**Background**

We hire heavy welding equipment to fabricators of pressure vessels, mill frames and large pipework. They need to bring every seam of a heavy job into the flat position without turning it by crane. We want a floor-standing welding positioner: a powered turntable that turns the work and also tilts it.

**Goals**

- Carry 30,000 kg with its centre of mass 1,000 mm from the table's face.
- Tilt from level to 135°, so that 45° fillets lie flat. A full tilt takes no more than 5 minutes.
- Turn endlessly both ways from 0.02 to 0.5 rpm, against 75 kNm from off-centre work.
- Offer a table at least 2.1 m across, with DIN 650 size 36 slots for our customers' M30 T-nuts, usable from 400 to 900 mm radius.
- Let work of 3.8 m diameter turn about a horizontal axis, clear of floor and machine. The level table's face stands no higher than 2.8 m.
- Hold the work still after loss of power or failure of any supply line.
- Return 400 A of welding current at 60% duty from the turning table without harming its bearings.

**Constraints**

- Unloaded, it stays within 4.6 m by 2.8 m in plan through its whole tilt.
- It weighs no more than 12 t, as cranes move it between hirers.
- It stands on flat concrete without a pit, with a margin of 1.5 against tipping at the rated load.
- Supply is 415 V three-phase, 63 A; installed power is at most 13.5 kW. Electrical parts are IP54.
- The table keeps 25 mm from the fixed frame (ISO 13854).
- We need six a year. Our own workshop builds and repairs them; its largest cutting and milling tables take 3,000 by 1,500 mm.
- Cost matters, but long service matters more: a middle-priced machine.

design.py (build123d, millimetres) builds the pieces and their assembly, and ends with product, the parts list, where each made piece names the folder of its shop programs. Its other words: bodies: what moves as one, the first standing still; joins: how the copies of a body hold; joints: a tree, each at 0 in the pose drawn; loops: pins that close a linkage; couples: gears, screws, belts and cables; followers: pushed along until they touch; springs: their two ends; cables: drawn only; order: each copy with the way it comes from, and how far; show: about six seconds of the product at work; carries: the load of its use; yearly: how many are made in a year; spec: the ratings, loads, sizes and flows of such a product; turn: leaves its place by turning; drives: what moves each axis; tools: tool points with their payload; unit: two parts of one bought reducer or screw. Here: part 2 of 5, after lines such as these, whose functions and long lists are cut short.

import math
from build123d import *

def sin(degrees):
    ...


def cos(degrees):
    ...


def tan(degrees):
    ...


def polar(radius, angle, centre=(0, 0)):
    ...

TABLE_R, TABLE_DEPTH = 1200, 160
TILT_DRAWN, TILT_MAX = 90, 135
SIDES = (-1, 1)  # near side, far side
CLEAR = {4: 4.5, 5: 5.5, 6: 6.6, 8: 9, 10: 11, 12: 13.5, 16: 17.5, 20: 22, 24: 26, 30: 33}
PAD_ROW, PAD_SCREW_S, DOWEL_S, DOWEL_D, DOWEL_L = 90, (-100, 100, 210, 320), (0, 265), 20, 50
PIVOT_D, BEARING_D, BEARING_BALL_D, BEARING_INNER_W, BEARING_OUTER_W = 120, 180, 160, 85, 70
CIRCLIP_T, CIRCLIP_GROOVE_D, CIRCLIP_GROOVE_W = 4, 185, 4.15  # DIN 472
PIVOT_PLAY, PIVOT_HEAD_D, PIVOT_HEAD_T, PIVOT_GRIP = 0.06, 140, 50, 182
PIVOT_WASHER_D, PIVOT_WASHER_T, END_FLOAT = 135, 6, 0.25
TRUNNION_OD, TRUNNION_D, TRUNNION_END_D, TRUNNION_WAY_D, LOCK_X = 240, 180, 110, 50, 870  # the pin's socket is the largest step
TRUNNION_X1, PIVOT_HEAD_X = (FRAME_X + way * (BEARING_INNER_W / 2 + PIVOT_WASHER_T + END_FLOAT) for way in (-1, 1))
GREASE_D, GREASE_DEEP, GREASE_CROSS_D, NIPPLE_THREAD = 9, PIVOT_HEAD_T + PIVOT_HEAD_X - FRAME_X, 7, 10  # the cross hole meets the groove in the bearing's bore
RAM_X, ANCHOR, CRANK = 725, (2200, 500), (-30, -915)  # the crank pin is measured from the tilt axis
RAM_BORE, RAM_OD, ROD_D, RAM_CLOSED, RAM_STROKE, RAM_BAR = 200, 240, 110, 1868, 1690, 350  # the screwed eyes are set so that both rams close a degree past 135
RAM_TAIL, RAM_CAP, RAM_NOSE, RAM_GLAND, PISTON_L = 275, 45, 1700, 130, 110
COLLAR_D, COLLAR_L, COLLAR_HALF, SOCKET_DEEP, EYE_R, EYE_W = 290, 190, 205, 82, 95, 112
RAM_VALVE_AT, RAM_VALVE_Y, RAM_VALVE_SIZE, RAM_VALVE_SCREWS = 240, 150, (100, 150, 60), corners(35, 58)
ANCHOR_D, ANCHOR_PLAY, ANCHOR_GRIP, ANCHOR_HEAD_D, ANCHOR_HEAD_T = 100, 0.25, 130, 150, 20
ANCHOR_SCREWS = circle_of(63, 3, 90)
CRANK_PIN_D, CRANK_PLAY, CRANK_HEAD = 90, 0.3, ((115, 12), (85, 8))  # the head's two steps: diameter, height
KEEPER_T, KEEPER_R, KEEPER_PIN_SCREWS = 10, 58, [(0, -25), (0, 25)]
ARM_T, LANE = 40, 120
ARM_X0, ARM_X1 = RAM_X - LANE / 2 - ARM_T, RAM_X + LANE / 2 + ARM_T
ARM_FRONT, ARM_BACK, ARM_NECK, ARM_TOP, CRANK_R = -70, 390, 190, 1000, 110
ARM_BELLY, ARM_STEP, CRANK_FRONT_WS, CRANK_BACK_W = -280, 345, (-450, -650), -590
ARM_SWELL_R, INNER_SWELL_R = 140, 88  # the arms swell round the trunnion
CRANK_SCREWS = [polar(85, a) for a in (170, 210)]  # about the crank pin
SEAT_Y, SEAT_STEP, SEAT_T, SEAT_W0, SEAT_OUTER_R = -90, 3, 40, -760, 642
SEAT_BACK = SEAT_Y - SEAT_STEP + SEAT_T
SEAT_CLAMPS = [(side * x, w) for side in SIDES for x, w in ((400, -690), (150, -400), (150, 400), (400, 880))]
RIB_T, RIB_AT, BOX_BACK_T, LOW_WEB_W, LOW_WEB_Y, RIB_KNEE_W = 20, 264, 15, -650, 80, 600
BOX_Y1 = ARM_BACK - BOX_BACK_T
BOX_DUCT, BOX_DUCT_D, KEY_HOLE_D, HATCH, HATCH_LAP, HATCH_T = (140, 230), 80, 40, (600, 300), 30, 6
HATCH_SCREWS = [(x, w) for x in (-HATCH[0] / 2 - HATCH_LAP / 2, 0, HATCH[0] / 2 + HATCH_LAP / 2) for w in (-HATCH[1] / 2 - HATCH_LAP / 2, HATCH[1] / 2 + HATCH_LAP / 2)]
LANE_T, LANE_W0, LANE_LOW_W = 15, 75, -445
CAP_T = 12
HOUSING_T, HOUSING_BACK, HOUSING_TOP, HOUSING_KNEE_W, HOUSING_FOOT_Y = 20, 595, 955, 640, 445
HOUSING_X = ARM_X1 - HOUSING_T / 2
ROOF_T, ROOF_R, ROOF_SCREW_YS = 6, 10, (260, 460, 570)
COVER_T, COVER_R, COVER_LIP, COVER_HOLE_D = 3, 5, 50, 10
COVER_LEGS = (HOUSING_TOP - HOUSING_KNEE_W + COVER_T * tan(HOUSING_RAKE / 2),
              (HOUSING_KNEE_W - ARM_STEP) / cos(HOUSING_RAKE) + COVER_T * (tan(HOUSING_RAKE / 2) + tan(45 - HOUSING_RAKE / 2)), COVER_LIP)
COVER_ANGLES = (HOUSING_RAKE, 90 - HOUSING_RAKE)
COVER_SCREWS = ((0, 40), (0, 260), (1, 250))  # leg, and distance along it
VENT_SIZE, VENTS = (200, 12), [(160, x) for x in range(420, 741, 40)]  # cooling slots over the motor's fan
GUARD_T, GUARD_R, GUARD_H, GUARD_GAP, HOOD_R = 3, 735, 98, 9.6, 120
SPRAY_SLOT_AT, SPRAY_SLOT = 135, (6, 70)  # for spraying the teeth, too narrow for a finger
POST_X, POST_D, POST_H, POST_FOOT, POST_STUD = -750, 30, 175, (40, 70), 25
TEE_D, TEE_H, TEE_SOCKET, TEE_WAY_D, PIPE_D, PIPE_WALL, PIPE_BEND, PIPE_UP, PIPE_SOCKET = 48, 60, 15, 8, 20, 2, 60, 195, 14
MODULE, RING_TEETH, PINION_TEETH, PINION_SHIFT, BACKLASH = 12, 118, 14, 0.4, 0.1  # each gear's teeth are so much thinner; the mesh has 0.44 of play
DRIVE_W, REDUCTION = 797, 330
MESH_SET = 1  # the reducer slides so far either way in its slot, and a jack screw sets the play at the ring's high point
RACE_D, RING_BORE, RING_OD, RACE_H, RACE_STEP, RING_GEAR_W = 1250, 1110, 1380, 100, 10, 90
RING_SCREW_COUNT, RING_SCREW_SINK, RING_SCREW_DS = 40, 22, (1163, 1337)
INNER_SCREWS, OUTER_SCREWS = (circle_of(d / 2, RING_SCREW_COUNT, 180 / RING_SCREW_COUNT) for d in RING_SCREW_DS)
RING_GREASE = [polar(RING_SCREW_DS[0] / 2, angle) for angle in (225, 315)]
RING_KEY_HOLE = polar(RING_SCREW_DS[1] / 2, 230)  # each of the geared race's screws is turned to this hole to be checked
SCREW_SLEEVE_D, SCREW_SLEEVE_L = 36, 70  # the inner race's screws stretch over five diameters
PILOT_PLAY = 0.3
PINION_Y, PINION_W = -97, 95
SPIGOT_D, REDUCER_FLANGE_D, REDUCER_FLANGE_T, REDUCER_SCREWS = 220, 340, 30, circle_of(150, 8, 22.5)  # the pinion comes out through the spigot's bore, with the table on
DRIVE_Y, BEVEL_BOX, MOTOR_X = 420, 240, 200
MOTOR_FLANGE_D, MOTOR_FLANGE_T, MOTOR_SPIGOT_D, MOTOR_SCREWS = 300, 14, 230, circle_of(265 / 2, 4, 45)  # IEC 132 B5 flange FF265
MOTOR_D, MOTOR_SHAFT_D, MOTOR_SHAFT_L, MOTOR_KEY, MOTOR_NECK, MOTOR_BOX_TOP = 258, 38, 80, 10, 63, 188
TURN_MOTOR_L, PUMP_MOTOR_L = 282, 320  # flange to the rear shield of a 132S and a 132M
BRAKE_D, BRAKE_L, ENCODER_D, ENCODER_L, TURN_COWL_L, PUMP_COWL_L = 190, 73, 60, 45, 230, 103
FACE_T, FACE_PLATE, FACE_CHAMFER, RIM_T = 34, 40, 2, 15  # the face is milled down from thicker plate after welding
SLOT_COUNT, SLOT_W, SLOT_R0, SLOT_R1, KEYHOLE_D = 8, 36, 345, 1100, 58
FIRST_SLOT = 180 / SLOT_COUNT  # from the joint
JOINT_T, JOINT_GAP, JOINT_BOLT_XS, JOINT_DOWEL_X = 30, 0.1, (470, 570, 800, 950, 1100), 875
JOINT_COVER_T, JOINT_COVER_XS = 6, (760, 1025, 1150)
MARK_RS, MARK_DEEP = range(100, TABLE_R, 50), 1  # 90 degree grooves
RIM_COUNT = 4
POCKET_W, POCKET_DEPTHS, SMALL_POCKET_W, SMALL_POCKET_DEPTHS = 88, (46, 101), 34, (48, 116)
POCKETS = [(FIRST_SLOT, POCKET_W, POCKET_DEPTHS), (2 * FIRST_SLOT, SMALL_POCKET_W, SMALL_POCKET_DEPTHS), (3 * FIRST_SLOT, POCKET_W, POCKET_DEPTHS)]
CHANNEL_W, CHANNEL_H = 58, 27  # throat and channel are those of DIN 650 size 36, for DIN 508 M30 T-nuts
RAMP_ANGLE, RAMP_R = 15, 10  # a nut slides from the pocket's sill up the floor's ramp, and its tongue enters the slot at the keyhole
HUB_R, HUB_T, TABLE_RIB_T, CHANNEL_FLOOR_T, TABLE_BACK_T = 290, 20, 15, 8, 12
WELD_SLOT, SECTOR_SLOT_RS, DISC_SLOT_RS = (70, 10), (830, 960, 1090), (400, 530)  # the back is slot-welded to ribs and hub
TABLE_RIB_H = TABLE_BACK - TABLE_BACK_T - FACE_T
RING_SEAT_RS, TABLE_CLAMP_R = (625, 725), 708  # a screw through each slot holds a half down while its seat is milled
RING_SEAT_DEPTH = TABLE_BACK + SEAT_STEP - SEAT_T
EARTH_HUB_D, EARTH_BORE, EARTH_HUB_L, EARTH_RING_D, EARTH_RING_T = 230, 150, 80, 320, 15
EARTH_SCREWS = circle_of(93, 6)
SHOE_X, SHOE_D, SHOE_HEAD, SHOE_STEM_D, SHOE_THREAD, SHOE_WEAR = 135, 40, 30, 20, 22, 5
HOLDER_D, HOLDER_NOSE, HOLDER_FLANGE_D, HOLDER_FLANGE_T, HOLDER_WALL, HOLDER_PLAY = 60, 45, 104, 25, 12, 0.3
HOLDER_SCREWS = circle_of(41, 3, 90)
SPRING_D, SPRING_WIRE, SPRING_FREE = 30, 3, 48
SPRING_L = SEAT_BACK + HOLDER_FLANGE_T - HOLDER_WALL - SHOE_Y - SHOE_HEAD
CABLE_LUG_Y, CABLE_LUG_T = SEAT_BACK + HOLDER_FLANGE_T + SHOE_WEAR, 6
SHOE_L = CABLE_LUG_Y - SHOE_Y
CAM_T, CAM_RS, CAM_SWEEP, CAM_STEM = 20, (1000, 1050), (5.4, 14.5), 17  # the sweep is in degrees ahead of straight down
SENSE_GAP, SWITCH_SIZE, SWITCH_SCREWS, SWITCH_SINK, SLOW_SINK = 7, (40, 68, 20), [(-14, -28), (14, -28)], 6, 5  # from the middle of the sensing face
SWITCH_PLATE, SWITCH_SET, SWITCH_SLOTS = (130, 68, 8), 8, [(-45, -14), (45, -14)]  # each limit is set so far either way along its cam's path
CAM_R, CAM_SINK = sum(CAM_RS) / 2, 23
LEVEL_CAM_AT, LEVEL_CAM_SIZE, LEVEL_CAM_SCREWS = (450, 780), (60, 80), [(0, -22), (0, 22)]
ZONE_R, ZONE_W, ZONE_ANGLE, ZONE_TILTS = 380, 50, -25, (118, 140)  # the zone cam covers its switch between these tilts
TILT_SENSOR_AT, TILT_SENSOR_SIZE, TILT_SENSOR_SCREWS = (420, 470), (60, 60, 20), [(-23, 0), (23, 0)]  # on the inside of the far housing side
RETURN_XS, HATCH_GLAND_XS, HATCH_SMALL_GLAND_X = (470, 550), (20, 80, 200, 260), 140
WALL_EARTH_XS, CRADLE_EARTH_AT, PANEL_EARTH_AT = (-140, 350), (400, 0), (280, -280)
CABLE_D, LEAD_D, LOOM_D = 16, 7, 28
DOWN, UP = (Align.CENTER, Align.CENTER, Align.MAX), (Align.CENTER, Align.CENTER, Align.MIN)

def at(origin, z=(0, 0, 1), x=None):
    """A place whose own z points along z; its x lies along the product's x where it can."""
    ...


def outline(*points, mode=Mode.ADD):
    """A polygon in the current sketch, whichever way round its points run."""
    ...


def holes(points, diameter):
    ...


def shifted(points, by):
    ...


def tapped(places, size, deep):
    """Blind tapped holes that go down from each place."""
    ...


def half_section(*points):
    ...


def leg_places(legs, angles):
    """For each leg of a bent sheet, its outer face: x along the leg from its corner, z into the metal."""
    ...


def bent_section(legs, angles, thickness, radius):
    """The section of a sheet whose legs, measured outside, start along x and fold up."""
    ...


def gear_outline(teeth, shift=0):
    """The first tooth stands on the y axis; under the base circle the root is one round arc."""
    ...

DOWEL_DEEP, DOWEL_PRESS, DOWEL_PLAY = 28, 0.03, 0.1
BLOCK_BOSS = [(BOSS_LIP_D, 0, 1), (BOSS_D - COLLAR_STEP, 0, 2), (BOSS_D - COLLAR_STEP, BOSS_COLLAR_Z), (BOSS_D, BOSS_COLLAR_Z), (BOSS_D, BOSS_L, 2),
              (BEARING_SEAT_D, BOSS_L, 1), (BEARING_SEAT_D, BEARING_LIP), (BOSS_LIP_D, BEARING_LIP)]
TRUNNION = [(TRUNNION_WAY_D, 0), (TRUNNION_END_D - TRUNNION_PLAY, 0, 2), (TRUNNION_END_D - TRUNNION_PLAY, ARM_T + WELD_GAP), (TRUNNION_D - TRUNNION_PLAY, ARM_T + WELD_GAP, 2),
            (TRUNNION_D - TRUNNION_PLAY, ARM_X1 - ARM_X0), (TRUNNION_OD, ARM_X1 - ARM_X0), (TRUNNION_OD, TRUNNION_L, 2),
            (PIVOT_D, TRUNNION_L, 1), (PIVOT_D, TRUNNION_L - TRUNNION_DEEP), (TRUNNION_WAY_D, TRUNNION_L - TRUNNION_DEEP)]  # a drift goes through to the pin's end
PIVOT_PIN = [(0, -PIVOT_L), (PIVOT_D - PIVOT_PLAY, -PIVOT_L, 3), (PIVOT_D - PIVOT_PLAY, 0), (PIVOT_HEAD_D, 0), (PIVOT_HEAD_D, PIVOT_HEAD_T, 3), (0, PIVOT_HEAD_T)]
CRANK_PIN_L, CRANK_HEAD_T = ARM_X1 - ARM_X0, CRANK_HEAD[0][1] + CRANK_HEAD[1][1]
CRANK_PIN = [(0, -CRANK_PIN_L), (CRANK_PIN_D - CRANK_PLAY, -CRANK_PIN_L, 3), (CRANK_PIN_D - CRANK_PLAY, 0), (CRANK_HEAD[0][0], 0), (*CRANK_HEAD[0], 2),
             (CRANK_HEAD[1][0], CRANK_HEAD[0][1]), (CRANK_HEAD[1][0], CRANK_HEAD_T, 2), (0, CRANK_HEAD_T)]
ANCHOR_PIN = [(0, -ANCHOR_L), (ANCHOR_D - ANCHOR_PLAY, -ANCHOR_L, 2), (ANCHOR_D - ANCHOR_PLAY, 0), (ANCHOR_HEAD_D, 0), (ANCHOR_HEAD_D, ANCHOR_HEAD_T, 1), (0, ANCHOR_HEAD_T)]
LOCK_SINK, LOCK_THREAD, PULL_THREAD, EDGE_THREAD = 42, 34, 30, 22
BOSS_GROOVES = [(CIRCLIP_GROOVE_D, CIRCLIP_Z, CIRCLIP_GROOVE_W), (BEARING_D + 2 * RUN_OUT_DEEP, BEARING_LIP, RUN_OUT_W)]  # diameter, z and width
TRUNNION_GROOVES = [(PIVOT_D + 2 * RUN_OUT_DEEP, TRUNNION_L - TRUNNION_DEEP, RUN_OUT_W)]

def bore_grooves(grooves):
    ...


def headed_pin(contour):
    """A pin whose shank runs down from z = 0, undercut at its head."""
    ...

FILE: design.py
def make_block_boss():
    with BuildPart() as boss:
        revolve(half_section(*BLOCK_BOSS), Axis.Z)
        bore_grooves(BOSS_GROOVES)
    return boss.part


def make_bearing_outer_ring():
    with BuildPart() as ring:
        Cylinder(BEARING_D / 2, BEARING_OUTER_W)
        chamfer(ring.edges().filter_by(GeomType.CIRCLE), 1)
        Sphere(BEARING_BALL_D / 2 + 0.07, mode=Mode.SUBTRACT)
    return ring.part


def make_bearing_inner_ring():
    with BuildPart() as ring:
        Sphere(BEARING_BALL_D / 2)
        Cylinder(BEARING_D / 2, BEARING_INNER_W, mode=Mode.INTERSECT)
        Cylinder(PIVOT_D / 2, BEARING_INNER_W, mode=Mode.SUBTRACT)
        Cylinder(PIVOT_D / 2 + 2, GREASE_D, mode=Mode.SUBTRACT)  # grease groove, with its holes to the sliding face
        Cylinder(3, BEARING_D, rotation=(90, 0, 0), mode=Mode.SUBTRACT)
    return ring.part


def make_circlip():  # DIN 472
    with BuildPart() as clip:
        with BuildSketch():
            Circle(CIRCLIP_GROOVE_D / 2)
            Circle(BEARING_D / 2 - 10, mode=Mode.SUBTRACT)
            Rectangle(20, BEARING_D, align=(Align.CENTER, Align.MIN), mode=Mode.SUBTRACT)
            holes([polar(BEARING_D / 2 - 5, 90 + way * 11) for way in (-1, 1)], 4)
        extrude(amount=CIRCLIP_T)
    return clip.part


def make_pivot_washer():
    with BuildPart() as ring:
        with BuildSketch():
            Circle(PIVOT_WASHER_D / 2)
            holes([(0, 0)], PIVOT_D + 0.5)
        extrude(amount=PIVOT_WASHER_T)
    return ring.part


def make_screw_cap():
    with BuildPart() as cap:
        Cylinder(22, 38, align=UP)
        fillet(cap.edges().group_by(Axis.Z)[-1], 18)
        Cylinder(18, 24, align=UP, mode=Mode.SUBTRACT)
    return cap.part


def make_trunnion():
    with BuildPart() as boss:
        revolve(half_section(*TRUNNION), Axis.Z)
        bore_grooves(TRUNNION_GROOVES)
        with Locations(at((0, TRUNNION_OD / 2, LOCK_X - ARM_X0), (0, 1, 0))):
            Cylinder(CLEAR[20] / 2, TRUNNION_OD / 2, align=DOWN, mode=Mode.SUBTRACT)
            Cone(0, LOCK_SINK / 2, LOCK_SINK / 2, align=DOWN, mode=Mode.SUBTRACT)
    return boss.part


def make_pivot_pin():
    with BuildPart() as pin:
        add(headed_pin(PIVOT_PIN))
        with Locations((0, 0, PIVOT_HEAD_T)):  # grease way, with an M10 x 1 nipple thread
            Cylinder(5, NIPPLE_THREAD, align=DOWN, mode=Mode.SUBTRACT)
            Cylinder(GREASE_D / 2, GREASE_DEEP + GREASE_D / 2, align=DOWN, mode=Mode.SUBTRACT)
            with Locations((0, 0, -GREASE_DEEP - GREASE_D / 2)):
                Cone(0, GREASE_D / 2, GREASE_D / 2 / tan(59), align=DOWN, mode=Mode.SUBTRACT)
        with Locations(at((0, 0, PIVOT_HEAD_T - GREASE_DEEP), (0, -1, 0))):
            Cylinder(GREASE_CROSS_D / 2, PIVOT_D, align=UP, mode=Mode.SUBTRACT)
        tapped([at((0, (PIVOT_D - PIVOT_PLAY) / 2, LOCK_X - PIVOT_HEAD_X), (0, 1, 0))], 20, LOCK_THREAD)
    return pin.part


def make_crank_pin():
    with BuildPart() as pin:
        add(headed_pin(CRANK_PIN))
        tapped([(0, 0, CRANK_HEAD_T)], 24, PULL_THREAD)  # for the puller
        tapped([at((x, y, -CRANK_PIN_L), (0, 0, -1)) for x, y in KEEPER_PIN_SCREWS], 10, EDGE_THREAD)
    return pin.part


def make_keeper():
    with BuildPart() as keeper:
        with BuildSketch():
            Circle(KEEPER_R)
            outline(polar(KEEPER_R, 110), polar(KEEPER_R, 270), polar(CRANK_R - 2, 218), polar(CRANK_R - 2, 162))
            holes(KEEPER_PIN_SCREWS + CRANK_SCREWS, CLEAR[10])
        extrude(amount=KEEPER_T)
    return keeper.part


def make_anchor_pin():
    with BuildPart() as pin:
        add(headed_pin(ANCHOR_PIN))
        with Locations(*ANCHOR_SCREWS):
            Cylinder(CLEAR[12] / 2, ANCHOR_HEAD_T, align=UP, mode=Mode.SUBTRACT)
        tapped([(0, 0, ANCHOR_HEAD_T)], 24, PULL_THREAD)
    return pin.part


def make_ram_barrel():
    bottom, gland = RAM_CAP - RAM_TAIL, RAM_NOSE - RAM_GLAND
    with BuildPart() as barrel:
        revolve(half_section((0, -RAM_TAIL), (RAM_OD, -RAM_TAIL, 10), (RAM_OD, -COLLAR_L / 2), (COLLAR_D, -COLLAR_L / 2, 8), (COLLAR_D, COLLAR_L / 2, 8), (RAM_OD, COLLAR_L / 2),
                             (RAM_OD, RAM_NOSE - 30, 4), (RAM_BORE, RAM_NOSE - 30), (RAM_BORE, RAM_NOSE, 4), (0, RAM_NOSE)), Axis.Z)
        Cylinder(COLLAR_L / 2 - 10, 2 * COLLAR_HALF, rotation=(0, 90, 0))
        with Locations((0, 0, RAM_VALVE_AT)):  # valve pad
            Box(RAM_VALVE_SIZE[0], RAM_VALVE_Y, RAM_VALVE_SIZE[1], align=(Align.CENTER, Align.MIN, Align.CENTER))
        with Locations((0, 0, gland - 20)):  # rod-end port
            Box(50, RAM_VALVE_Y, 50, align=(Align.CENTER, Align.MIN, Align.CENTER))
        with Locations((0, RAM_OD / 2 + 8, RAM_VALVE_AT)):  # its pipe
            Cylinder(11, gland - 20 - RAM_VALVE_AT, align=UP)
        revolve(half_section((0, bottom), (RAM_BORE, bottom), (RAM_BORE, gland), (ROD_D + 0.2, gland), (ROD_D + 0.2, RAM_NOSE), (0, RAM_NOSE)), Axis.Z, mode=Mode.SUBTRACT)
        with Locations(*[at((side * COLLAR_HALF, 0, 0), (side, 0, 0)) for side in SIDES]):  # bushed trunnion sockets
            Cylinder(ANCHOR_D / 2, SOCKET_DEEP, align=DOWN, mode=Mode.SUBTRACT)
        with Locations(*[at((x, RAM_VALVE_Y, RAM_VALVE_AT + z), (0, 1, 0)) for x, z in RAM_VALVE_SCREWS]):
            Cylinder(5, 24, align=DOWN, mode=Mode.SUBTRACT)
    return barrel.part


def make_ram_rod():
    end = RAM_CAP - RAM_TAIL - RAM_CLOSED
    with BuildPart() as rod:
        revolve(half_section((0, end), (RAM_BORE - 0.2, end, 3), (RAM_BORE - 0.2, end + PISTON_L, 3), (ROD_D, end + PISTON_L), (ROD_D, 0), (0, 0)), Axis.Z)
        with BuildSketch(Plane.YZ):
            Circle(EYE_R)
        extrude(amount=EYE_W / 2, both=True)
        Cylinder(CRANK_PIN_D / 2, EYE_W, rotation=(0, 90, 0), mode=Mode.SUBTRACT)
    return rod.part


def make_load_valve():
    with BuildPart() as valve:
        Box(*RAM_VALVE_SIZE, align=UP)
        with Locations(*[at((0, way * RAM_VALVE_SIZE[1] / 2, 30), (0, way, 0)) for way in (-1, 1)]):  # counterbalance cartridges
            Cylinder(15, 35, align=UP)
        with Locations(*RAM_VALVE_SCREWS):
            Cylinder(CLEAR[10] / 2, RAM_VALVE_SIZE[2], align=UP, mode=Mode.SUBTRACT)
    return valve.part


def make_grease_nipple():
    with BuildPart() as nipple:
        revolve(half_section((0, -5.5), (10, -5.5, 0.6), (10, 0), (6, 0), (6, 3), (4.9, 4.4), (4.9, 5.8), (6.5, 6.8), (6.5, 7.9), (3.2, 10.5), (0, 10.5)), Axis.Z)
        with BuildSketch():
            RegularPolygon(5.5, 6, major_radius=False)
        extrude(amount=3)
    return nipple.part


# ================================================================ cradle
def arm_plate(seat, swell):
    front, back = CRANK[0] - CRANK_R, CRANK[0] + CRANK_R
    with BuildPart() as arm:
        with BuildSketch() as plate:
            outline((front, CRANK[1]), (back, CRANK[1]), (back, CRANK_BACK_W), (ARM_BACK, ARM_BELLY), (ARM_BACK, ARM_STEP), (ARM_NECK, ARM_STEP), (ARM_NECK, ARM_TOP),
                    (ARM_FRONT, ARM_TOP), (ARM_FRONT, CRANK_FRONT_WS[0]), (front, CRANK_FRONT_WS[1]))
            fillet(plate.vertices().filter_by_position(Axis.Y, CRANK_FRONT_WS[1], CRANK_FRONT_WS[0]), 100)
            with Locations(CRANK):
                Circle(CRANK_R)
            Circle(swell)
            holes([(0, 0)], seat)
            holes([CRANK], CRANK_PIN_D)
            holes(shifted(CRANK_SCREWS, CRANK), 10)
        extrude(amount=ARM_T)
    return arm.part


def make_arm():
    return arm_plate(TRUNNION_D, ARM_SWELL_R)


def make_inner_arm():
    return arm_plate(TRUNNION_END_D, INNER_SWELL_R)


HOLDER_THREAD, SPIGOT_PLAY = 20, 0.1
HOLDER_HOLES = [(side * SHOE_X + x, w) for side in SIDES for x, w in HOLDER_SCREWS]


def make_ring_plate():
    with BuildPart() as plate:
        with BuildSketch():
            outline((-ARM_X0, SEAT_W0), (ARM_X0, SEAT_W0), (ARM_X0, ARM_TOP), (-ARM_X0, ARM_TOP))
            holes(INNER_SCREWS, CLEAR[20])
            holes(SEAT_CLAMPS, CLEAR[8])
            holes([RING_KEY_HOLE], KEY_HOLE_D)
            with Locations((0, DRIVE_W)):
                SlotCenterToCenter(2 * MESH_SET, SPIGOT_D, rotation=90, mode=Mode.SUBTRACT)
            holes(shifted(REDUCER_SCREWS, (0, DRIVE_W)), 20)
            holes(RING_GREASE, GREASE_D)
            holes([(side * SHOE_X, 0) for side in SIDES], HOLDER_D + 2)
        extrude(amount=SEAT_T)
        with BuildSketch(Plane.XY.offset(SEAT_T)):  # the inner race's seat, round a pilot
            Circle(SEAT_OUTER_R)
            Circle((RING_BORE - PILOT_PLAY) / 2, mode=Mode.SUBTRACT)
        extrude(amount=-SEAT_STEP, mode=Mode.SUBTRACT)
        tapped([at((x, w, 0), (0, 0, -1)) for x, w in HOLDER_HOLES], 8, HOLDER_THREAD)
        with Locations(*RING_GREASE):  # M10 x 1, for the slewing ring's nipples
            Cylinder(5, NIPPLE_THREAD, align=UP, mode=Mode.SUBTRACT)
    return plate.part


def make_box_web():
    with BuildPart() as web:
        with BuildSketch():
            outline((-ARM_X0, SEAT_BACK), (ARM_X0, SEAT_BACK), (ARM_X0, BOX_Y1), (-ARM_X0, BOX_Y1))
            holes([BOX_DUCT], BOX_DUCT_D)
        extrude(amount=RIB_T)
    return web.part


def make_box_back():
    with BuildPart() as back:
        with BuildSketch():
            Rectangle(2 * ARM_X0, 2 * RIB_AT + RIB_T)
            RectangleRounded(*HATCH, 40, mode=Mode.SUBTRACT)
            holes([p for p in INNER_SCREWS if abs(p[1]) < RIB_AT], KEY_HOLE_D)
            holes([*HATCH_SCREWS, CRADLE_EARTH_AT], 8)
        extrude(amount=BOX_BACK_T)
    return back.part


def make_hatch():
    with BuildPart() as hatch:
        with BuildSketch():
            RectangleRounded(HATCH[0] + 2 * HATCH_LAP, HATCH[1] + 2 * HATCH_LAP, 15)
            holes(HATCH_SCREWS, CLEAR[8])
            holes([(x, 0) for x in HATCH_GLAND_XS], 25)
            holes([(HATCH_SMALL_GLAND_X, 0)], 16)
        extrude(amount=HATCH_T)
    return hatch.part


def make_low_web():
    with BuildPart() as web:
        Box(2 * ARM_X0, LOW_WEB_Y - SEAT_BACK, RIB_T, align=(Align.CENTER, Align.MIN, Align.MIN))
    return web.part


def make_lower_rib():
    top, bottom = -RIB_AT - RIB_T / 2, LOW_WEB_W + RIB_T / 2
    with BuildPart() as rib:
        with BuildSketch():
            outline((SEAT_BACK, bottom), (LOW_WEB_Y, bottom), (BOX_Y1, top), (SEAT_BACK, top))
        extrude(amount=RIB_T)
    return rib.part


def make_upper_rib():
    bottom = RIB_AT + RIB_T / 2
    with BuildPart() as rib:
        with BuildSketch():
            outline((SEAT_BACK, bottom), (BOX_Y1, bottom), (ARM_NECK, RIB_KNEE_W), (ARM_NECK, ARM_TOP), (SEAT_BACK, ARM_TOP))
        extrude(amount=RIB_T)
    return rib.part


def make_upper_lane_strip():
    with BuildPart() as strip:
        Box(ARM_TOP - LANE_W0, LANE, LANE_T, align=(Align.MIN, Align.CENTER, Align.MIN))
    return strip.part


def make_lower_lane_strip():
    with BuildPart() as strip:
        Box(-LANE_LOW_W - LANE_W0, LANE, LANE_T, align=(Align.MIN, Align.CENTER, Align.MIN))
    return strip.part


JACK_AT = (0, SEAT_BACK + REDUCER_FLANGE_T / 2 - ARM_FRONT)  # over the reducer's flange


def make_cradle_cap():
    with BuildPart() as cap:
        Box(2 * ARM_X1, ARM_NECK - ARM_FRONT, CAP_T, align=(Align.CENTER, Align.MIN, Align.MIN))
        with Locations(JACK_AT):
            Cylinder(16 / 2, CAP_T, align=UP, mode=Mode.SUBTRACT)
    return cap.part


def cover_place(x):
    """The cover's first leg hangs down the housing's back."""
    return at((x, HOUSING_BACK + COVER_T, HOUSING_TOP), (0, -1, 0), (0, 0, -1))


def cover_screw(leg, along, x, under=0):
    """A cover screw's place on the outside of the cover, or so far under it."""
    return cover_place(x) * leg_places(COVER_LEGS, COVER_ANGLES)[leg] * Pos(along, 0, under) * Rot(180, 0, 0)


ON_SIDE_PLATE = at((0, 0, 0), (1, 0, 0)).inverse()
HOUSING_EDGE_HOLES = {8: [ON_SIDE_PLATE * cover_screw(leg, along, HOUSING_T / 2, COVER_T) for leg, along in COVER_SCREWS],
                      10: [at((y, HOUSING_TOP, HOUSING_T / 2), (0, 1, 0)) for y in ROOF_SCREW_YS]}


def housing_side(*drilling):
    with BuildPart() as side:
        with BuildSketch() as plate:
            outline((ARM_NECK, ARM_STEP), (HOUSING_FOOT_Y, ARM_STEP), (HOUSING_BACK, HOUSING_KNEE_W), (HOUSING_BACK, HOUSING_TOP), (ARM_NECK, HOUSING_TOP))
            fillet([v for v in plate.vertices() if v.X > ARM_NECK and v.Y < HOUSING_TOP], 2 * COVER_R)
            chamfer([v for v in plate.vertices() if math.dist((v.X, v.Y), (ARM_NECK, ARM_STEP)) < 1], 4)  # clears the arm's inside corner
            for points, diameter in drilling:
                holes(points, diameter)
        extrude(amount=HOUSING_T)
        for size, places in HOUSING_EDGE_HOLES.items():
            tapped(places, size, EDGE_THREAD)
    return side.part


def make_near_housing_side():
    return housing_side()


def make_far_housing_side():
    return housing_side((shifted(LEVEL_CAM_SCREWS, LEVEL_CAM_AT), 10), (shifted(TILT_SENSOR_SCREWS, TILT_SENSOR_AT), 5))


ROOF_LEGS = (HOUSING_BACK + COVER_T - ARM_NECK, ARM_TOP + CAP_T - HOUSING_TOP)
ROOF_HOLES = [([(HOUSING_BACK + COVER_T - y, side * HOUSING_X) for side in SIDES for y in ROOF_SCREW_YS], CLEAR[10]),
              ([(HOUSING_BACK + COVER_T - DRIVE_Y, POST_X)], CLEAR[16]), ([(HOUSING_BACK + COVER_T - DRIVE_Y, 0)], PIPE_D + 2)]


def make_roof():
    with BuildPart() as roof:
        extrude(bent_section(ROOF_LEGS, [90], ROOF_T, ROOF_R), ARM_X1, both=True)
        for points, diameter in ROOF_HOLES:
            with Locations(*points):
                Cylinder(diameter / 2, ROOF_T, align=UP, mode=Mode.SUBTRACT)
    return roof.part


def make_cover():
    with BuildPart() as cover:
        extrude(bent_section(COVER_LEGS, COVER_ANGLES, COVER_T, COVER_R), ARM_X1, both=True)
        with Locations(*[leg_places(COVER_LEGS, COVER_ANGLES)[leg] * Pos(along, side * HOUSING_X) for leg, along in COVER_SCREWS for side in SIDES]):
            Cylinder(COVER_HOLE_D / 2, COVER_T, align=UP, mode=Mode.SUBTRACT)
        with BuildSketch():
            with Locations(*VENTS):
                SlotOverall(*VENT_SIZE)
        extrude(amount=COVER_T, mode=Mode.SUBTRACT)
    return cover.part


def rolled_band(radius, thickness, height, angle):
    """A rolled strip that starts on the x axis and runs anticlockwise."""
    with BuildPart() as band:
        revolve(half_section((2 * radius, 0), (2 * (radius + thickness), 0), (2 * (radius + thickness), height), (2 * radius, height)), Axis.Z, angle)
    return band.part


def make_gear_guard():
    half = math.degrees(SPRAY_SLOT[0] / 2 / (GUARD_R + GUARD_T / 2))
    with BuildPart() as guard:
        add(rolled_band(GUARD_R, GUARD_T, GUARD_H, 180 - GUARD_GAP))
        with BuildSketch(Plane.XY.offset((GUARD_H - SPRAY_SLOT[1]) / 2)):
            outline((0, 0), *[polar(2 * GUARD_R, SPRAY_SLOT_AT + way * half) for way in (-1, 1)])
        extrude(amount=SPRAY_SLOT[1], mode=Mode.SUBTRACT)
    return guard.part


def make_guard_back():  # shuts the guard where it stands out past the ring plate
    with BuildPart() as back:
        with BuildSketch():
            Circle(GUARD_R + GUARD_T)
            with Locations((ARM_X0, 0)):
                Rectangle(GUARD_R, 2 * GUARD_R, align=(Align.MIN, Align.CENTER), mode=Mode.INTERSECT)
        extrude(amount=GUARD_T)
    return back.part


HOOD_LEG = DRIVE_W - math.sqrt((GUARD_R + GUARD_T) ** 2 - (HOOD_R + GUARD_T) ** 2) + 2


def make_pinion_hood():
    with BuildPart() as hood:
        add(rolled_band(HOOD_R - GUARD_T, GUARD_T, GUARD_H, 180))
        with Locations(*[(side * (HOOD_R - GUARD_T / 2), 0) for side in SIDES]):
            Box(GUARD_T, HOOD_LEG, GUARD_H, align=(Align.CENTER, Align.MAX, Align.MIN))
    return hood.part


BREATHER_POST = [(0, -POST_STUD), (16, -POST_STUD, 1.5), (16, 0), (POST_FOOT[0], 0), (*POST_FOOT, 2), (POST_D, POST_FOOT[1]), (POST_D, POST_H, 1), (0, POST_H)]
TEE_Z = POST_H - TEE_SOCKET
BREATHER_TEE = [(POST_D + 0.2, 0, 0.5), (TEE_D, 0, 2), (TEE_D, TEE_H, 2), (12, TEE_H), (12, TEE_SOCKET), (POST_D + 0.2, TEE_SOCKET)]
PIPE_DROP = HOUSING_TOP + ROOF_T + PIPE_UP - (DRIVE_W + BEVEL_BOX / 2)
PIPE_RUN, BREATHER_VENT = -POST_X - PIPE_SOCKET, 22


def make_breather_post():
    with BuildPart() as post:
        revolve(half_section(*BREATHER_POST), Axis.Z)
    return post.part


def make_breather_tee():
    with BuildPart() as tee:
        revolve(half_section(*BREATHER_TEE), Axis.Z)
        with Locations(at((0, 0, PIPE_UP - TEE_Z), (1, 0, 0))):
            Cylinder(TEE_WAY_D / 2, TEE_D, align=UP, mode=Mode.SUBTRACT)
        with Locations(at((PIPE_SOCKET, 0, PIPE_UP - TEE_Z), (1, 0, 0))):
            Cylinder(PIPE_D / 2 + 0.25, TEE_D, align=UP, mode=Mode.SUBTRACT)
            Cone(0, PIPE_D / 2 + 0.25, (PIPE_D / 2 + 0.25) / tan(59), align=DOWN, mode=Mode.SUBTRACT)
    return tee.part


def make_breather_pipe():
    with BuildPart() as pipe:
        with BuildLine(Plane.XZ):
            FilletPolyline((0, 0), (PIPE_RUN, 0), (PIPE_RUN, -PIPE_DROP), radius=PIPE_BEND)
        with BuildSketch(Plane.YZ):
            Circle(PIPE_D / 2)
            Circle(PIPE_D / 2 - PIPE_WALL, mode=Mode.SUBTRACT)
        sweep()
    return pipe.part


def make_breather():
    with BuildPart() as breather:
        revolve(half_section((0, -12), (12, -12, 1), (12, 0), (22, 0), (22, 38, 4), (0, 38)), Axis.Z)
        with BuildSketch():
            RegularPolygon(12, 6, major_radius=False)
        extrude(amount=8)
        with Locations((0, 0, BREATHER_VENT + 3)):
            Cylinder(3.5, 50, align=DOWN, mode=Mode.SUBTRACT)
        with Locations(at((0, 0, BREATHER_VENT), (1, 0, 0))):
            Cylinder(2.8, 20, align=UP, mode=Mode.SUBTRACT)
    return breather.part


# ================================================================ rotation drive
ROLLER = 28  # half the diagonal of the crossed rollers' track


def make_inner_race():
    od, middle = RACE_D - 8, (RACE_H + RACE_STEP) / 2
    with BuildPart() as race:
        revolve(half_section((RING_BORE, 0, 1), (od, 0, 1), (od, middle - ROLLER + 4), (RACE_D, middle - ROLLER), (RACE_D + 2 * ROLLER - 8, middle - 4), (RACE_D + 2 * ROLLER - 8, middle + 4),
                             (RACE_D, middle + ROLLER), (od, middle + ROLLER - 4), (od, RACE_H, 1), (RING_BORE, RACE_H, 1)), Axis.Z)
        with Locations(*INNER_SCREWS):
            Cylinder(10, 45, align=UP, mode=Mode.SUBTRACT)
        with Locations(*RING_GREASE):  # grease inlets
            Cylinder(3, middle, align=UP, mode=Mode.SUBTRACT)
    return race.part


def make_geared_race():
    bore, middle, play = RACE_D + 8, (RACE_H - RACE_STEP) / 2, 0.4
    with BuildPart() as race:
        extrude(gear_outline(RING_TEETH), RING_GEAR_W)
        Cylinder(RING_OD / 2, RACE_H, align=UP)
        revolve(half_section((0, 0), (bore, 0), (bore, middle - ROLLER + 4 - play), (RACE_D + 2 * (ROLLER + play), middle), (bore, middle + ROLLER - 4 + play), (bore, RACE_H), (0, RACE_H)), Axis.Z, mode=Mode.SUBTRACT)
        with Locations(*OUTER_SCREWS):
            Cylinder(CLEAR[20] / 2, RACE_H, align=UP, mode=Mode.SUBTRACT)
            Cylinder(16.5, RING_SCREW_SINK, align=UP, mode=Mode.SUBTRACT)
    return race.part

SCREW_SLEEVE = [(CLEAR[20], 0), (SCREW_SLEEVE_D, 0, 0.5), (SCREW_SLEEVE_D, SCREW_SLEEVE_L, 0.5), (CLEAR[20], SCREW_SLEEVE_L, 0.5)]


def make_screw_sleeve():
    with BuildPart() as sleeve:
        revolve(half_section(*SCREW_SLEEVE), Axis.Z)
    return sleeve.part


def make_pinion():  # forged in one with the reducer's output shaft
    with BuildPart() as pinion:
        extrude(gear_outline(PINION_TEETH, PINION_SHIFT), PINION_W)
    return pinion.part


BEVEL_Z, SHOULDER = SEAT_BACK - DRIVE_Y, SEAT_BACK - PINION_Y  # along the reducer's axis, from its flange
REDUCER_SHAFT = [(0, BEVEL_Z - 40), (40, BEVEL_Z - 40), (40, -230), (190, -230), (190, -150), (100, -150), (100, SHOULDER), (0, SHOULDER)]  # with the last planet carrier
INPUT_D, INPUT_X0, INPUT_BEARING = 60, 21, (95, 30, 60)  # the bearing's diameter, and where it starts and ends


def make_reducer():
    with BuildPart() as case:
        revolve(half_section((0, SEAT_T - 5), (SPIGOT_D - SPIGOT_PLAY, SEAT_T - 5, 2), (SPIGOT_D - SPIGOT_PLAY, 0), (REDUCER_FLANGE_D, 0), (REDUCER_FLANGE_D, -REDUCER_FLANGE_T, 2), (210, -REDUCER_FLANGE_T),
                             (210, -120), (250, -130), (250, -260), (220, -270), (220, BEVEL_Z), (0, BEVEL_Z)), Axis.Z)
        with Locations((0, 0, BEVEL_Z)):
            Box(BEVEL_BOX, BEVEL_BOX, BEVEL_BOX)
        with Locations(at((MOTOR_X, 0, BEVEL_Z), (1, 0, 0))):  # motor flange
            Cylinder(MOTOR_FLANGE_D / 2, 24, align=DOWN)
            Cylinder(90, MOTOR_X, align=DOWN)
            Cylinder(MOTOR_SPIGOT_D / 2 + 0.05, 5, align=DOWN, mode=Mode.SUBTRACT)
            Cylinder(INPUT_D / 2 + 0.1, MOTOR_X, align=DOWN, mode=Mode.SUBTRACT)
            with Locations((0, 0, -sum(INPUT_BEARING[1:]) / 2)):
                Cylinder(INPUT_BEARING[0] / 2 + 0.1, INPUT_BEARING[2] - INPUT_BEARING[1] + 0.1, mode=Mode.SUBTRACT)
            with Locations(*MOTOR_SCREWS):
                Cylinder(6, 24, align=DOWN, mode=Mode.SUBTRACT)
        with Locations(at((0, BEVEL_BOX / 2, BEVEL_Z), (0, 1, 0))):  # compression fitting for the breather pipe
            Cylinder(17, 24, align=UP)
            Cylinder(PIPE_D / 2, 24, align=UP, mode=Mode.SUBTRACT)
            Cylinder(PIPE_D / 2 - PIPE_WALL, BEVEL_BOX / 2, align=DOWN, mode=Mode.SUBTRACT)
        revolve(half_section(*[(d and d + 0.2, z + (0.5 if z == -150 else -0.5)) for d, z in REDUCER_SHAFT]), Axis.Z, mode=Mode.SUBTRACT)
        with Locations(*REDUCER_SCREWS):
            Cylinder(CLEAR[20] / 2, REDUCER_FLANGE_T, align=DOWN, mode=Mode.SUBTRACT)
    return case.part


def make_reducer_output():
    with BuildPart() as shaft:
        revolve(half_section(*REDUCER_SHAFT), Axis.Z)
    return shaft.part


def make_reducer_input():
    with BuildPart() as sleeve:
        revolve(half_section((0, MOTOR_X - INPUT_X0), (INPUT_D, MOTOR_X - INPUT_X0, 12), (INPUT_D, INPUT_BEARING[2]), (INPUT_BEARING[0], INPUT_BEARING[2]), INPUT_BEARING[:2], (INPUT_D, INPUT_BEARING[1]),
                             (INPUT_D, 6), (MOTOR_SHAFT_D + 0.04, 6, 0.5), (MOTOR_SHAFT_D + 0.04, MOTOR_SHAFT_L + 2), (0, MOTOR_SHAFT_L + 2)), Axis.Z)
        Box(MOTOR_KEY + 0.04, MOTOR_SHAFT_D / 2 + 3.3, MOTOR_SHAFT_L, align=(Align.CENTER, Align.MIN, Align.MIN), mode=Mode.SUBTRACT)
    return sleeve.part


ROTOR_D, COWL_BORE = 136, MOTOR_D - 5


def motor_stator(length):
    """An IEC 132 frame: flange at z = 0, finned housing below it, terminal box toward +y."""
    with BuildPart() as housing:
        with BuildSketch(Plane.XY.offset(-MOTOR_NECK)):
            Circle(MOTOR_D * 0.44)
            with PolarLocations(MOTOR_D * 0.45, 28):
                Rectangle(MOTOR_D * 0.1, 5)
        extrude(amount=MOTOR_NECK - length)
        Cylinder(MOTOR_SPIGOT_D / 2, MOTOR_NECK, align=DOWN)
        Cylinder(MOTOR_FLANGE_D / 2, MOTOR_FLANGE_T, align=DOWN)
        Cylinder(MOTOR_SPIGOT_D / 2, 4, align=UP)
        with Locations((0, MOTOR_BOX_TOP, -length / 2)):
            Box(120, 90, 120, align=(Align.CENTER, Align.MAX, Align.CENTER))
        with Locations(*MOTOR_SCREWS):
            Cylinder(7.5, MOTOR_FLANGE_T, align=DOWN, mode=Mode.SUBTRACT)
        Cylinder(MOTOR_SHAFT_D / 2 + 0.1, 3 * length, mode=Mode.SUBTRACT)
        with Locations((0, 0, -MOTOR_NECK)):
            Cylinder(ROTOR_D / 2 + 0.5, length - MOTOR_NECK - 40, align=DOWN, mode=Mode.SUBTRACT)
    return housing.part


def motor_rotor(length, tail):
    with BuildPart() as rotor:
        revolve(half_section((0, MOTOR_SHAFT_L), (MOTOR_SHAFT_D, MOTOR_SHAFT_L, 2), (MOTOR_SHAFT_D, -MOTOR_NECK - 0.5), (ROTOR_D, -MOTOR_NECK - 0.5), (ROTOR_D, 40.5 - length), (MOTOR_SHAFT_D, 40.5 - length),
                             (MOTOR_SHAFT_D, -length), *[(d, -length - z) for d, z in tail], (0, -length - tail[-1][1])), Axis.Z)
        with Locations((0, 0, 8)):
            Box(MOTOR_KEY, MOTOR_SHAFT_D / 2 + 3, MOTOR_SHAFT_L - 12, align=(Align.CENTER, Align.MIN, Align.MIN))
    return rotor.part


def fan_cowl(length):
    with BuildPart() as cowl:
        Cylinder(MOTOR_D / 2, length, align=DOWN)
        fillet(cowl.edges().group_by(Axis.Z)[0], 7)
        Cylinder(COWL_BORE / 2, length - 3, align=DOWN, mode=Mode.SUBTRACT)
        with BuildSketch(Plane.XY.offset(-length)):  # air grille
            for radius in range(94, 30, -15):
                Circle(radius + 4.5)
                Circle(radius - 4.5, mode=Mode.SUBTRACT)
            with PolarLocations(0, 3, angular_range=180):
                Rectangle(MOTOR_D, 10, mode=Mode.SUBTRACT)
        extrude(amount=3, mode=Mode.SUBTRACT)
    return cowl.part


COWL_SCREWS = [at((*polar(MOTOR_D / 2, angle), -12), (cos(angle), sin(angle), 0), (0, 0, 1)) for angle in (45, 135, 225, 315)]  # from the rear shield


def make_turn_motor():
    with BuildPart() as motor:
        add(motor_stator(TURN_MOTOR_L))
        with Locations(*[Pos(0, 0, -TURN_MOTOR_L) * place * Pos(0, 0, COWL_BORE / 2 - MOTOR_D / 2 - 0.2) for place in COWL_SCREWS]):  # lugs for the cowl
            Box(28, 8, 24, align=DOWN)
            Cylinder(2.5, 14, align=DOWN, mode=Mode.SUBTRACT)
    return motor.part


def make_turn_rotor():
    return motor_rotor(TURN_MOTOR_L, [(30, 0), (30, 10), (152, 10), (152, 20), (30, 20), (30, BRAKE_L - 2), (12, BRAKE_L - 2), (12, BRAKE_L + 30)])  # with the brake's disc


def make_turn_brake():
    with BuildPart() as brake:
        revolve(half_section((40, 0), (BRAKE_D, 0), (BRAKE_D, -BRAKE_L, 3), (31, -BRAKE_L), (31, -20.3), (155, -20.3), (155, -9.7), (40, -9.7)), Axis.Z)
    return brake.part


def make_turn_encoder():
    with BuildPart() as encoder:
        revolve(half_section((12.1, 0), (ENCODER_D, 0), (ENCODER_D, -ENCODER_L, 2), (0, -ENCODER_L), (0, -32), (12.1, -32)), Axis.Z)
    return encoder.part


def make_turn_fan():
    with BuildPart() as fan:
        add(fan_cowl(TURN_COWL_L))
        with Locations((0, 0, 3 - TURN_COWL_L)):  # the fan's own motor
            Cylinder(28, 70, align=UP)
        with Locations((0, 0, 45 - TURN_COWL_L)):
            with PolarLocations(65, 7):
                Box(85, 3, 45)
        with Locations((0, MOTOR_D / 2 - 6, -TURN_COWL_L / 2)):  # plug box of fan, brake and encoder
            Box(70, 45, 70, align=(Align.CENTER, Align.MIN, Align.CENTER))
        with Locations(*COWL_SCREWS):
            Cylinder(CLEAR[5] / 2, 10, mode=Mode.SUBTRACT)
    return fan.part


# ================================================================ table
HALF_SLOTS = [FIRST_SLOT * (2 * k + 1) for k in range(SLOT_COUNT // 2)]  # each half is drawn with its joint along x
RIB_MIDDLE = (CHANNEL_W + TABLE_RIB_T) / 2


def beyond(y):
    """Keeps what lies further than y from the joint."""
    with Locations((0, y)):
        Rectangle(3 * TABLE_R, 2 * TABLE_R, align=(Align.CENTER, Align.MIN), mode=Mode.INTERSECT)


def face_outline(stock=0):
    """The face of one half; with stock, as it is before its edges are milled."""
    with BuildSketch() as face:
        Circle(TABLE_R + stock)
        beyond(JOINT_GAP - stock)
        with Locations(*[Rot(0, 0, angle) * Pos((SLOT_R0 + SLOT_R1) / 2, 0) for angle in HALF_SLOTS]):
            SlotCenterToCenter(SLOT_R1 - SLOT_R0, SLOT_W - 2 * stock, mode=Mode.SUBTRACT)
        holes([polar(SLOT_R1, angle) for angle in HALF_SLOTS], KEYHOLE_D - 2 * stock)
    return face.sketch


def make_face_half():
    with BuildPart() as face:
        extrude(face_outline(), FACE_T)
        with BuildSketch(Plane.XZ):  # the ring marks, and the edge's chamfer
            for radius, deep in [*[(radius, MARK_DEEP) for radius in MARK_RS], (TABLE_R, FACE_CHAMFER)]:
                outline((radius, FACE_T - deep), (radius + deep + 1, FACE_T + 1), (radius - deep - 1, FACE_T + 1))
        revolve(axis=Axis.Z, revolution_arc=180, mode=Mode.SUBTRACT)
    return face.part


RIM_H, RIM_R = TABLE_DEPTH - FACE_T, TABLE_R - RIM_T


def make_rim():
    with BuildPart() as rim:
        add(rolled_band(RIM_R, RIM_T, RIM_H, 360 / RIM_COUNT))
        for angle, width, (near, far) in POCKETS:
            half = math.degrees(width / 2 / (RIM_R + RIM_T / 2))
            with BuildSketch(Plane.XY.offset(TABLE_DEPTH - far)):
                outline((0, 0), *[polar(2 * TABLE_R, angle + way * half) for way in (-1, 1)])
            extrude(amount=far - near, mode=Mode.SUBTRACT)
    return rim.part


HUB_START = math.degrees(math.asin(JOINT_T / HUB_R))


def make_table_hub():
    return rolled_band(HUB_R, HUB_T, TABLE_RIB_H, 180 - 2 * HUB_START)


def along_slot(radius, off):
    """How far out a line that runs `off` beside a slot's middle meets a circle."""
    return math.sqrt(radius ** 2 - off ** 2)


def make_table_rib():
    inner, outer = CHANNEL_W / 2, CHANNEL_W / 2 + TABLE_RIB_T
    start, end = along_slot(HUB_R + HUB_T, inner), along_slot(RIM_R, outer)
    notch0, notch1, step = along_slot(RING_SEAT_RS[0], outer) - 2, along_slot(RING_SEAT_RS[1], inner) + 2, RING_SEAT_DEPTH - FACE_T
    with BuildPart() as rib:
        with BuildSketch():
            outline((start, 0), (end, 0), (end, TABLE_RIB_H), (notch1, TABLE_RIB_H), (notch1, step), (notch0, step), (notch0, TABLE_RIB_H), (start, TABLE_RIB_H))
        extrude(amount=TABLE_RIB_T)
    return rib.part


CHANNEL_SPAN, CHANNEL_DEPTH = (HUB_R + HUB_T, along_slot(RIM_R, CHANNEL_W / 2)), FACE_T + CHANNEL_H
RAMP_L = (POCKET_DEPTHS[1] - CHANNEL_DEPTH) / sin(RAMP_ANGLE)  # its foot is flush with the pocket's sill
FLOOR_LEGS, FLOOR_CLAMP = (CHANNEL_SPAN[1] - CHANNEL_SPAN[0] - RAMP_L * cos(RAMP_ANGLE), RAMP_L), (TABLE_CLAMP_R - CHANNEL_SPAN[0], 0)


def make_slot_floor():
    with BuildPart() as floor:
        extrude(bent_section(FLOOR_LEGS, [RAMP_ANGLE], CHANNEL_FLOOR_T, RAMP_R), CHANNEL_W / 2, both=True)
        with Locations(FLOOR_CLAMP):
            Cylinder(CLEAR[8] / 2, CHANNEL_FLOOR_T, align=UP, mode=Mode.SUBTRACT)
    return floor.part


JOINT_BOLTS = [(way * x, TABLE_RIB_H / 2) for way in (-1, 1) for x in JOINT_BOLT_XS]
JOINT_DOWELS = [((JOINT_DOWEL_X, TABLE_RIB_H / 2), DOWEL_D - DOWEL_PRESS), ((-JOINT_DOWEL_X, TABLE_RIB_H / 2), DOWEL_D + DOWEL_PLAY)]  # one is pressed in, the other half's slips in
JOINT_COVER_HOLES = [at((way * x, TABLE_RIB_H, JOINT_T / 2), (0, 1, 0)) for way in (-1, 1) for x in JOINT_COVER_XS]
JOINT_COVER_SCREWS = [(x, side * JOINT_T / 2) for x in JOINT_COVER_XS for side in SIDES]
JOINT_HALF = along_slot(RIM_R, JOINT_T)


def make_joint_web():
    with BuildPart() as web:
        with BuildSketch():
            Rectangle(2 * JOINT_HALF, TABLE_RIB_H, align=(Align.CENTER, Align.MIN))
            holes(JOINT_BOLTS, CLEAR[20])
            for spot, diameter in JOINT_DOWELS:
                holes([spot], diameter)
        extrude(amount=JOINT_T)
        tapped(JOINT_COVER_HOLES, 10, EDGE_THREAD)
    return web.part


TABLE_CLAMPS = [polar(TABLE_CLAMP_R, angle) for angle in HALF_SLOTS]
SEAT_SCREWS = [p for p in OUTER_SCREWS if p[1] > 0]


def make_ring_seat():
    with BuildPart() as seat:
        with BuildSketch():
            Circle(RING_SEAT_RS[1])
            Circle(RING_SEAT_RS[0], mode=Mode.SUBTRACT)
            beyond(JOINT_T)
            holes(SEAT_SCREWS, 20)
            holes(TABLE_CLAMPS, CLEAR[8])
        extrude(amount=SEAT_T)
        with Locations((0, 0, SEAT_T)):  # centres the geared race
            Cylinder((RING_OD + PILOT_PLAY) / 2, SEAT_STEP, align=DOWN, mode=Mode.SUBTRACT)
    return seat.part


BACK_GAP = 1  # root gap of the welds round the back plates


def joint_bay(way, off):
    """The wedge between the two slots next to the joint, to `off` from their middles; its bolts are reached here."""
    tip = (way * off / sin(FIRST_SLOT), 0)
    return tip, *[polar(2 * TABLE_R, 90 - way * 90 + side * FIRST_SLOT, tip) for side in SIDES]


def weld_slots(radii):
    """Slots over those ribs that lie wholly under the back."""
    with Locations(*[Rot(0, 0, a) * Pos(r, side * RIB_MIDDLE) for a in HALF_SLOTS for r in radii for side in SIDES if (a, side) not in ((HALF_SLOTS[0], -1), (HALF_SLOTS[-1], 1))]):
        SlotOverall(*WELD_SLOT, mode=Mode.SUBTRACT)


def make_back_sector():
    with BuildPart() as sector:
        with BuildSketch():
            Circle(RIM_R - BACK_GAP)
            Circle(RING_SEAT_RS[1] + BACK_GAP, mode=Mode.SUBTRACT)
            beyond(0)
            for way in (-1, 1):
                outline(*joint_bay(way, RIB_MIDDLE - TABLE_RIB_T / 4), mode=Mode.SUBTRACT)
            weld_slots(SECTOR_SLOT_RS)
        extrude(amount=TABLE_BACK_T)
    return sector.part


def make_back_disc():
    with BuildPart() as disc:
        with BuildSketch():
            Circle(RING_SEAT_RS[0] - BACK_GAP)
            for way in (-1, 1):
                outline(*joint_bay(way, RIB_MIDDLE - TABLE_RIB_T / 4), mode=Mode.SUBTRACT)
            Circle(HUB_R + HUB_T / 2)
            Circle(EARTH_BORE / 2, mode=Mode.SUBTRACT)
            beyond(BACK_GAP)
            weld_slots(DISC_SLOT_RS)
            with Locations(*[Rot(0, 0, angle + FIRST_SLOT) * Pos(HUB_R + HUB_T / 2, 0) for angle in HALF_SLOTS[:-1]]):
                SlotOverall(*WELD_SLOT, rotation=90, mode=Mode.SUBTRACT)
        extrude(amount=TABLE_BACK_T)
    return disc.part


def make_joint_cover():
    with BuildPart() as cover:
        with BuildSketch():
            Circle(RIM_R - 8)
            Circle(RING_SEAT_RS[1] + 8, mode=Mode.SUBTRACT)
            outline(*joint_bay(1, RIB_MIDDLE + TABLE_RIB_T / 4), mode=Mode.INTERSECT)
            holes(JOINT_COVER_SCREWS, CLEAR[10])
        extrude(amount=JOINT_COVER_T)
    return cover.part


# ================================================================ welding return
EARTH_HUB = [(EARTH_BORE, 0, 1), (EARTH_HUB_D, 0, 2), (EARTH_HUB_D, EARTH_HUB_L, 1), (EARTH_BORE, EARTH_HUB_L, 1)]
SHOE = [(0, 0), (SHOE_D, 0, 1), (SHOE_D, SHOE_HEAD, 1), (SHOE_STEM_D, SHOE_HEAD), (SHOE_STEM_D, SHOE_L, 0.5), (0, SHOE_L)]
HOLDER = [(SHOE_D + HOLDER_PLAY, -HOLDER_NOSE, 1), (HOLDER_D, -HOLDER_NOSE, 1), (HOLDER_D, 0), (HOLDER_FLANGE_D, 0), (HOLDER_FLANGE_D, HOLDER_FLANGE_T, 1), (SHOE_STEM_D + 1, HOLDER_FLANGE_T),
          (SHOE_STEM_D + 1, HOLDER_FLANGE_T - HOLDER_WALL), (SHOE_D + HOLDER_PLAY, HOLDER_FLANGE_T - HOLDER_WALL)]


def make_earth_hub():
    with BuildPart() as hub:
        revolve(half_section(*EARTH_HUB), Axis.Z)
        tapped([(x, y, EARTH_HUB_L) for x, y in EARTH_SCREWS], 10, EDGE_THREAD)
    return hub.part


def make_earth_ring():
    with BuildPart() as ring:
        with BuildSketch():
            Circle(EARTH_RING_D / 2)
            Circle(EARTH_BORE / 2, mode=Mode.SUBTRACT)
            holes(EARTH_SCREWS, CLEAR[10])
        extrude(amount=EARTH_RING_T)
    return ring.part


def make_earth_shoe():
    with BuildPart() as shoe:
        revolve(half_section(*SHOE), Axis.Z)
        tapped([(0, 0, SHOE_L)], 10, SHOE_THREAD)
    return shoe.part


def make_shoe_holder():
    with BuildPart() as holder:
        revolve(half_section(*HOLDER), Axis.Z)
        with Locations(*HOLDER_SCREWS):
            Cylinder(CLEAR[8] / 2, HOLDER_FLANGE_T, align=UP, mode=Mode.SUBTRACT)
    return holder.part


def make_shoe_spring():  # the coil is drawn as its envelope
    with BuildPart() as spring:
        Cylinder(SPRING_D / 2, SPRING_L, align=UP)
        Cylinder(SPRING_D / 2 - SPRING_WIRE, SPRING_L, align=UP, mode=Mode.SUBTRACT)
    return spring.part


def make_cable_lug():
    with BuildPart() as lug:
        with BuildSketch():
            with Locations((0, -8)):
                SlotOverall(44, 28, rotation=90)
            holes([(0, 0)], 10.5)
        extrude(amount=CABLE_LUG_T)
        with Locations(at((0, -22, 9), (0, -1, 0))):
            Cylinder(9, 30, align=UP)
    return lug.part


# ================================================================ switches
def make_crank_cam():
    lead, trail = (270 - a for a in CAM_SWEEP)
    upper, lower = shifted(CRANK_SCREWS, CRANK)
    with BuildPart() as cam:
        with BuildSketch():
            with BuildLine():
                ThreePointArc(polar(CAM_RS[1], lead), polar(CAM_RS[1], (lead + trail) / 2), polar(CAM_RS[1], trail))
                Line(polar(CAM_RS[1], trail), polar(CAM_RS[0] + CAM_STEM, trail))
                RadiusArc(polar(CAM_RS[0] + CAM_STEM, trail), (upper[0] - CAM_STEM, upper[1]), -CAM_R / 7)
                ThreePointArc((upper[0] - CAM_STEM, upper[1]), (upper[0], upper[1] + CAM_STEM), (upper[0] + CAM_STEM, upper[1]))
                Polyline((upper[0] + CAM_STEM, upper[1]), (lower[0] + CAM_STEM, lower[1]), polar(CAM_RS[1], lead))
            make_face()
            holes([upper, lower], CLEAR[10])
        extrude(amount=CAM_T)
        with Locations(*[at((*p, 0), (0, 0, -1)) for p in (upper, lower)]):
            Cone(0, CAM_SINK / 2, CAM_SINK / 2, align=DOWN, mode=Mode.SUBTRACT)
    return cam.part


def make_level_cam():
    with BuildPart() as cam:
        with BuildSketch():
            RectangleRounded(*LEVEL_CAM_SIZE, 5)
            holes(LEVEL_CAM_SCREWS, CLEAR[10])
        extrude(amount=CAM_T)
        with Locations(*[(x, y, CAM_T) for x, y in LEVEL_CAM_SCREWS]):
            Cone(0, CAM_SINK / 2, CAM_SINK / 2, align=DOWN, mode=Mode.SUBTRACT)
    return cam.part


def make_zone_cam():
    with BuildPart() as cam:
        with BuildSketch():
            Circle(ZONE_R + ZONE_W / 2)
            Circle(ZONE_R - ZONE_W / 2, mode=Mode.SUBTRACT)
            outline((0, 0), *[polar(2 * ZONE_R, ZONE_ANGLE + TILT_DRAWN - tilt) for tilt in ZONE_TILTS], mode=Mode.INTERSECT)
        extrude(amount=CAM_T)
    return cam.part


def make_switch_plate():
    with BuildPart() as plate:
        with BuildSketch():
            with Locations((0, SWITCH_SLOTS[0][1])):
                RectangleRounded(*SWITCH_PLATE[:2], 5)
            with Locations(*SWITCH_SLOTS):
                SlotCenterToCenter(2 * SWITCH_SET, CLEAR[8], mode=Mode.SUBTRACT)
            holes(SWITCH_SCREWS, 5)
        extrude(amount=SWITCH_PLATE[2])
    return plate.part


SWITCH_TAIL, SWITCH_PLUG = SWITCH_SIZE[0] / 2 - SWITCH_SIZE[1], 25


def make_limit_switch():
    with BuildPart() as switch:
        with Locations((0, SWITCH_TAIL)):
            Box(*SWITCH_SIZE, align=(Align.CENTER, Align.MIN, Align.MIN))
        chamfer(switch.edges().group_by(Axis.Z)[-1], 1)
        with Locations(at((0, SWITCH_TAIL, SWITCH_SIZE[2] / 2), (0, -1, 0))):  # M12 plug
            Cylinder(7, SWITCH_PLUG, align=UP)
        with Locations(*[(x, y, SWITCH_SIZE[2]) for x, y in SWITCH_SCREWS]):
            CounterBoreHole(CLEAR[5] / 2, 4.5, SWITCH_SINK)
    return switch.part


def make_tilt_sensor():
    with BuildPart() as sensor:
        Box(*TILT_SENSOR_SIZE, align=UP)
        chamfer(sensor.edges().group_by(Axis.Z)[-1], 1)
        with Locations(at((0, TILT_SENSOR_SIZE[1] / 2, TILT_SENSOR_SIZE[2] / 2), (0, 1, 0))):  # M12 plug
            Cylinder(7, SWITCH_PLUG, align=UP)
        with Locations(*[(x, y, TILT_SENSOR_SIZE[2]) for x, y in TILT_SENSOR_SCREWS]):
            CounterBoreHole(CLEAR[5] / 2, 4.5, SWITCH_SINK)
    return sensor.part


# Rubber-lined P-clips. By bundle: from its axis to the screw, the liner's straight run, and how far the liner goes round.
P_CLIPS = {2 * LEAD_D: (14, 6.48, 292), LEAD_D: (12, 4.36, 278), LOOM_D: (25, 9.66, 305)}
CLIP_W, CLIP_T, CLIP_LINER, CLIP_BEND, CLIP_HOLE, CLIP_TAIL, CLIP_LINER_W = 12, 0.8, 1.5, 1.5, 5.3, 6, 14.4
CLIP_LEGS = 2 * CLIP_T + 0.2
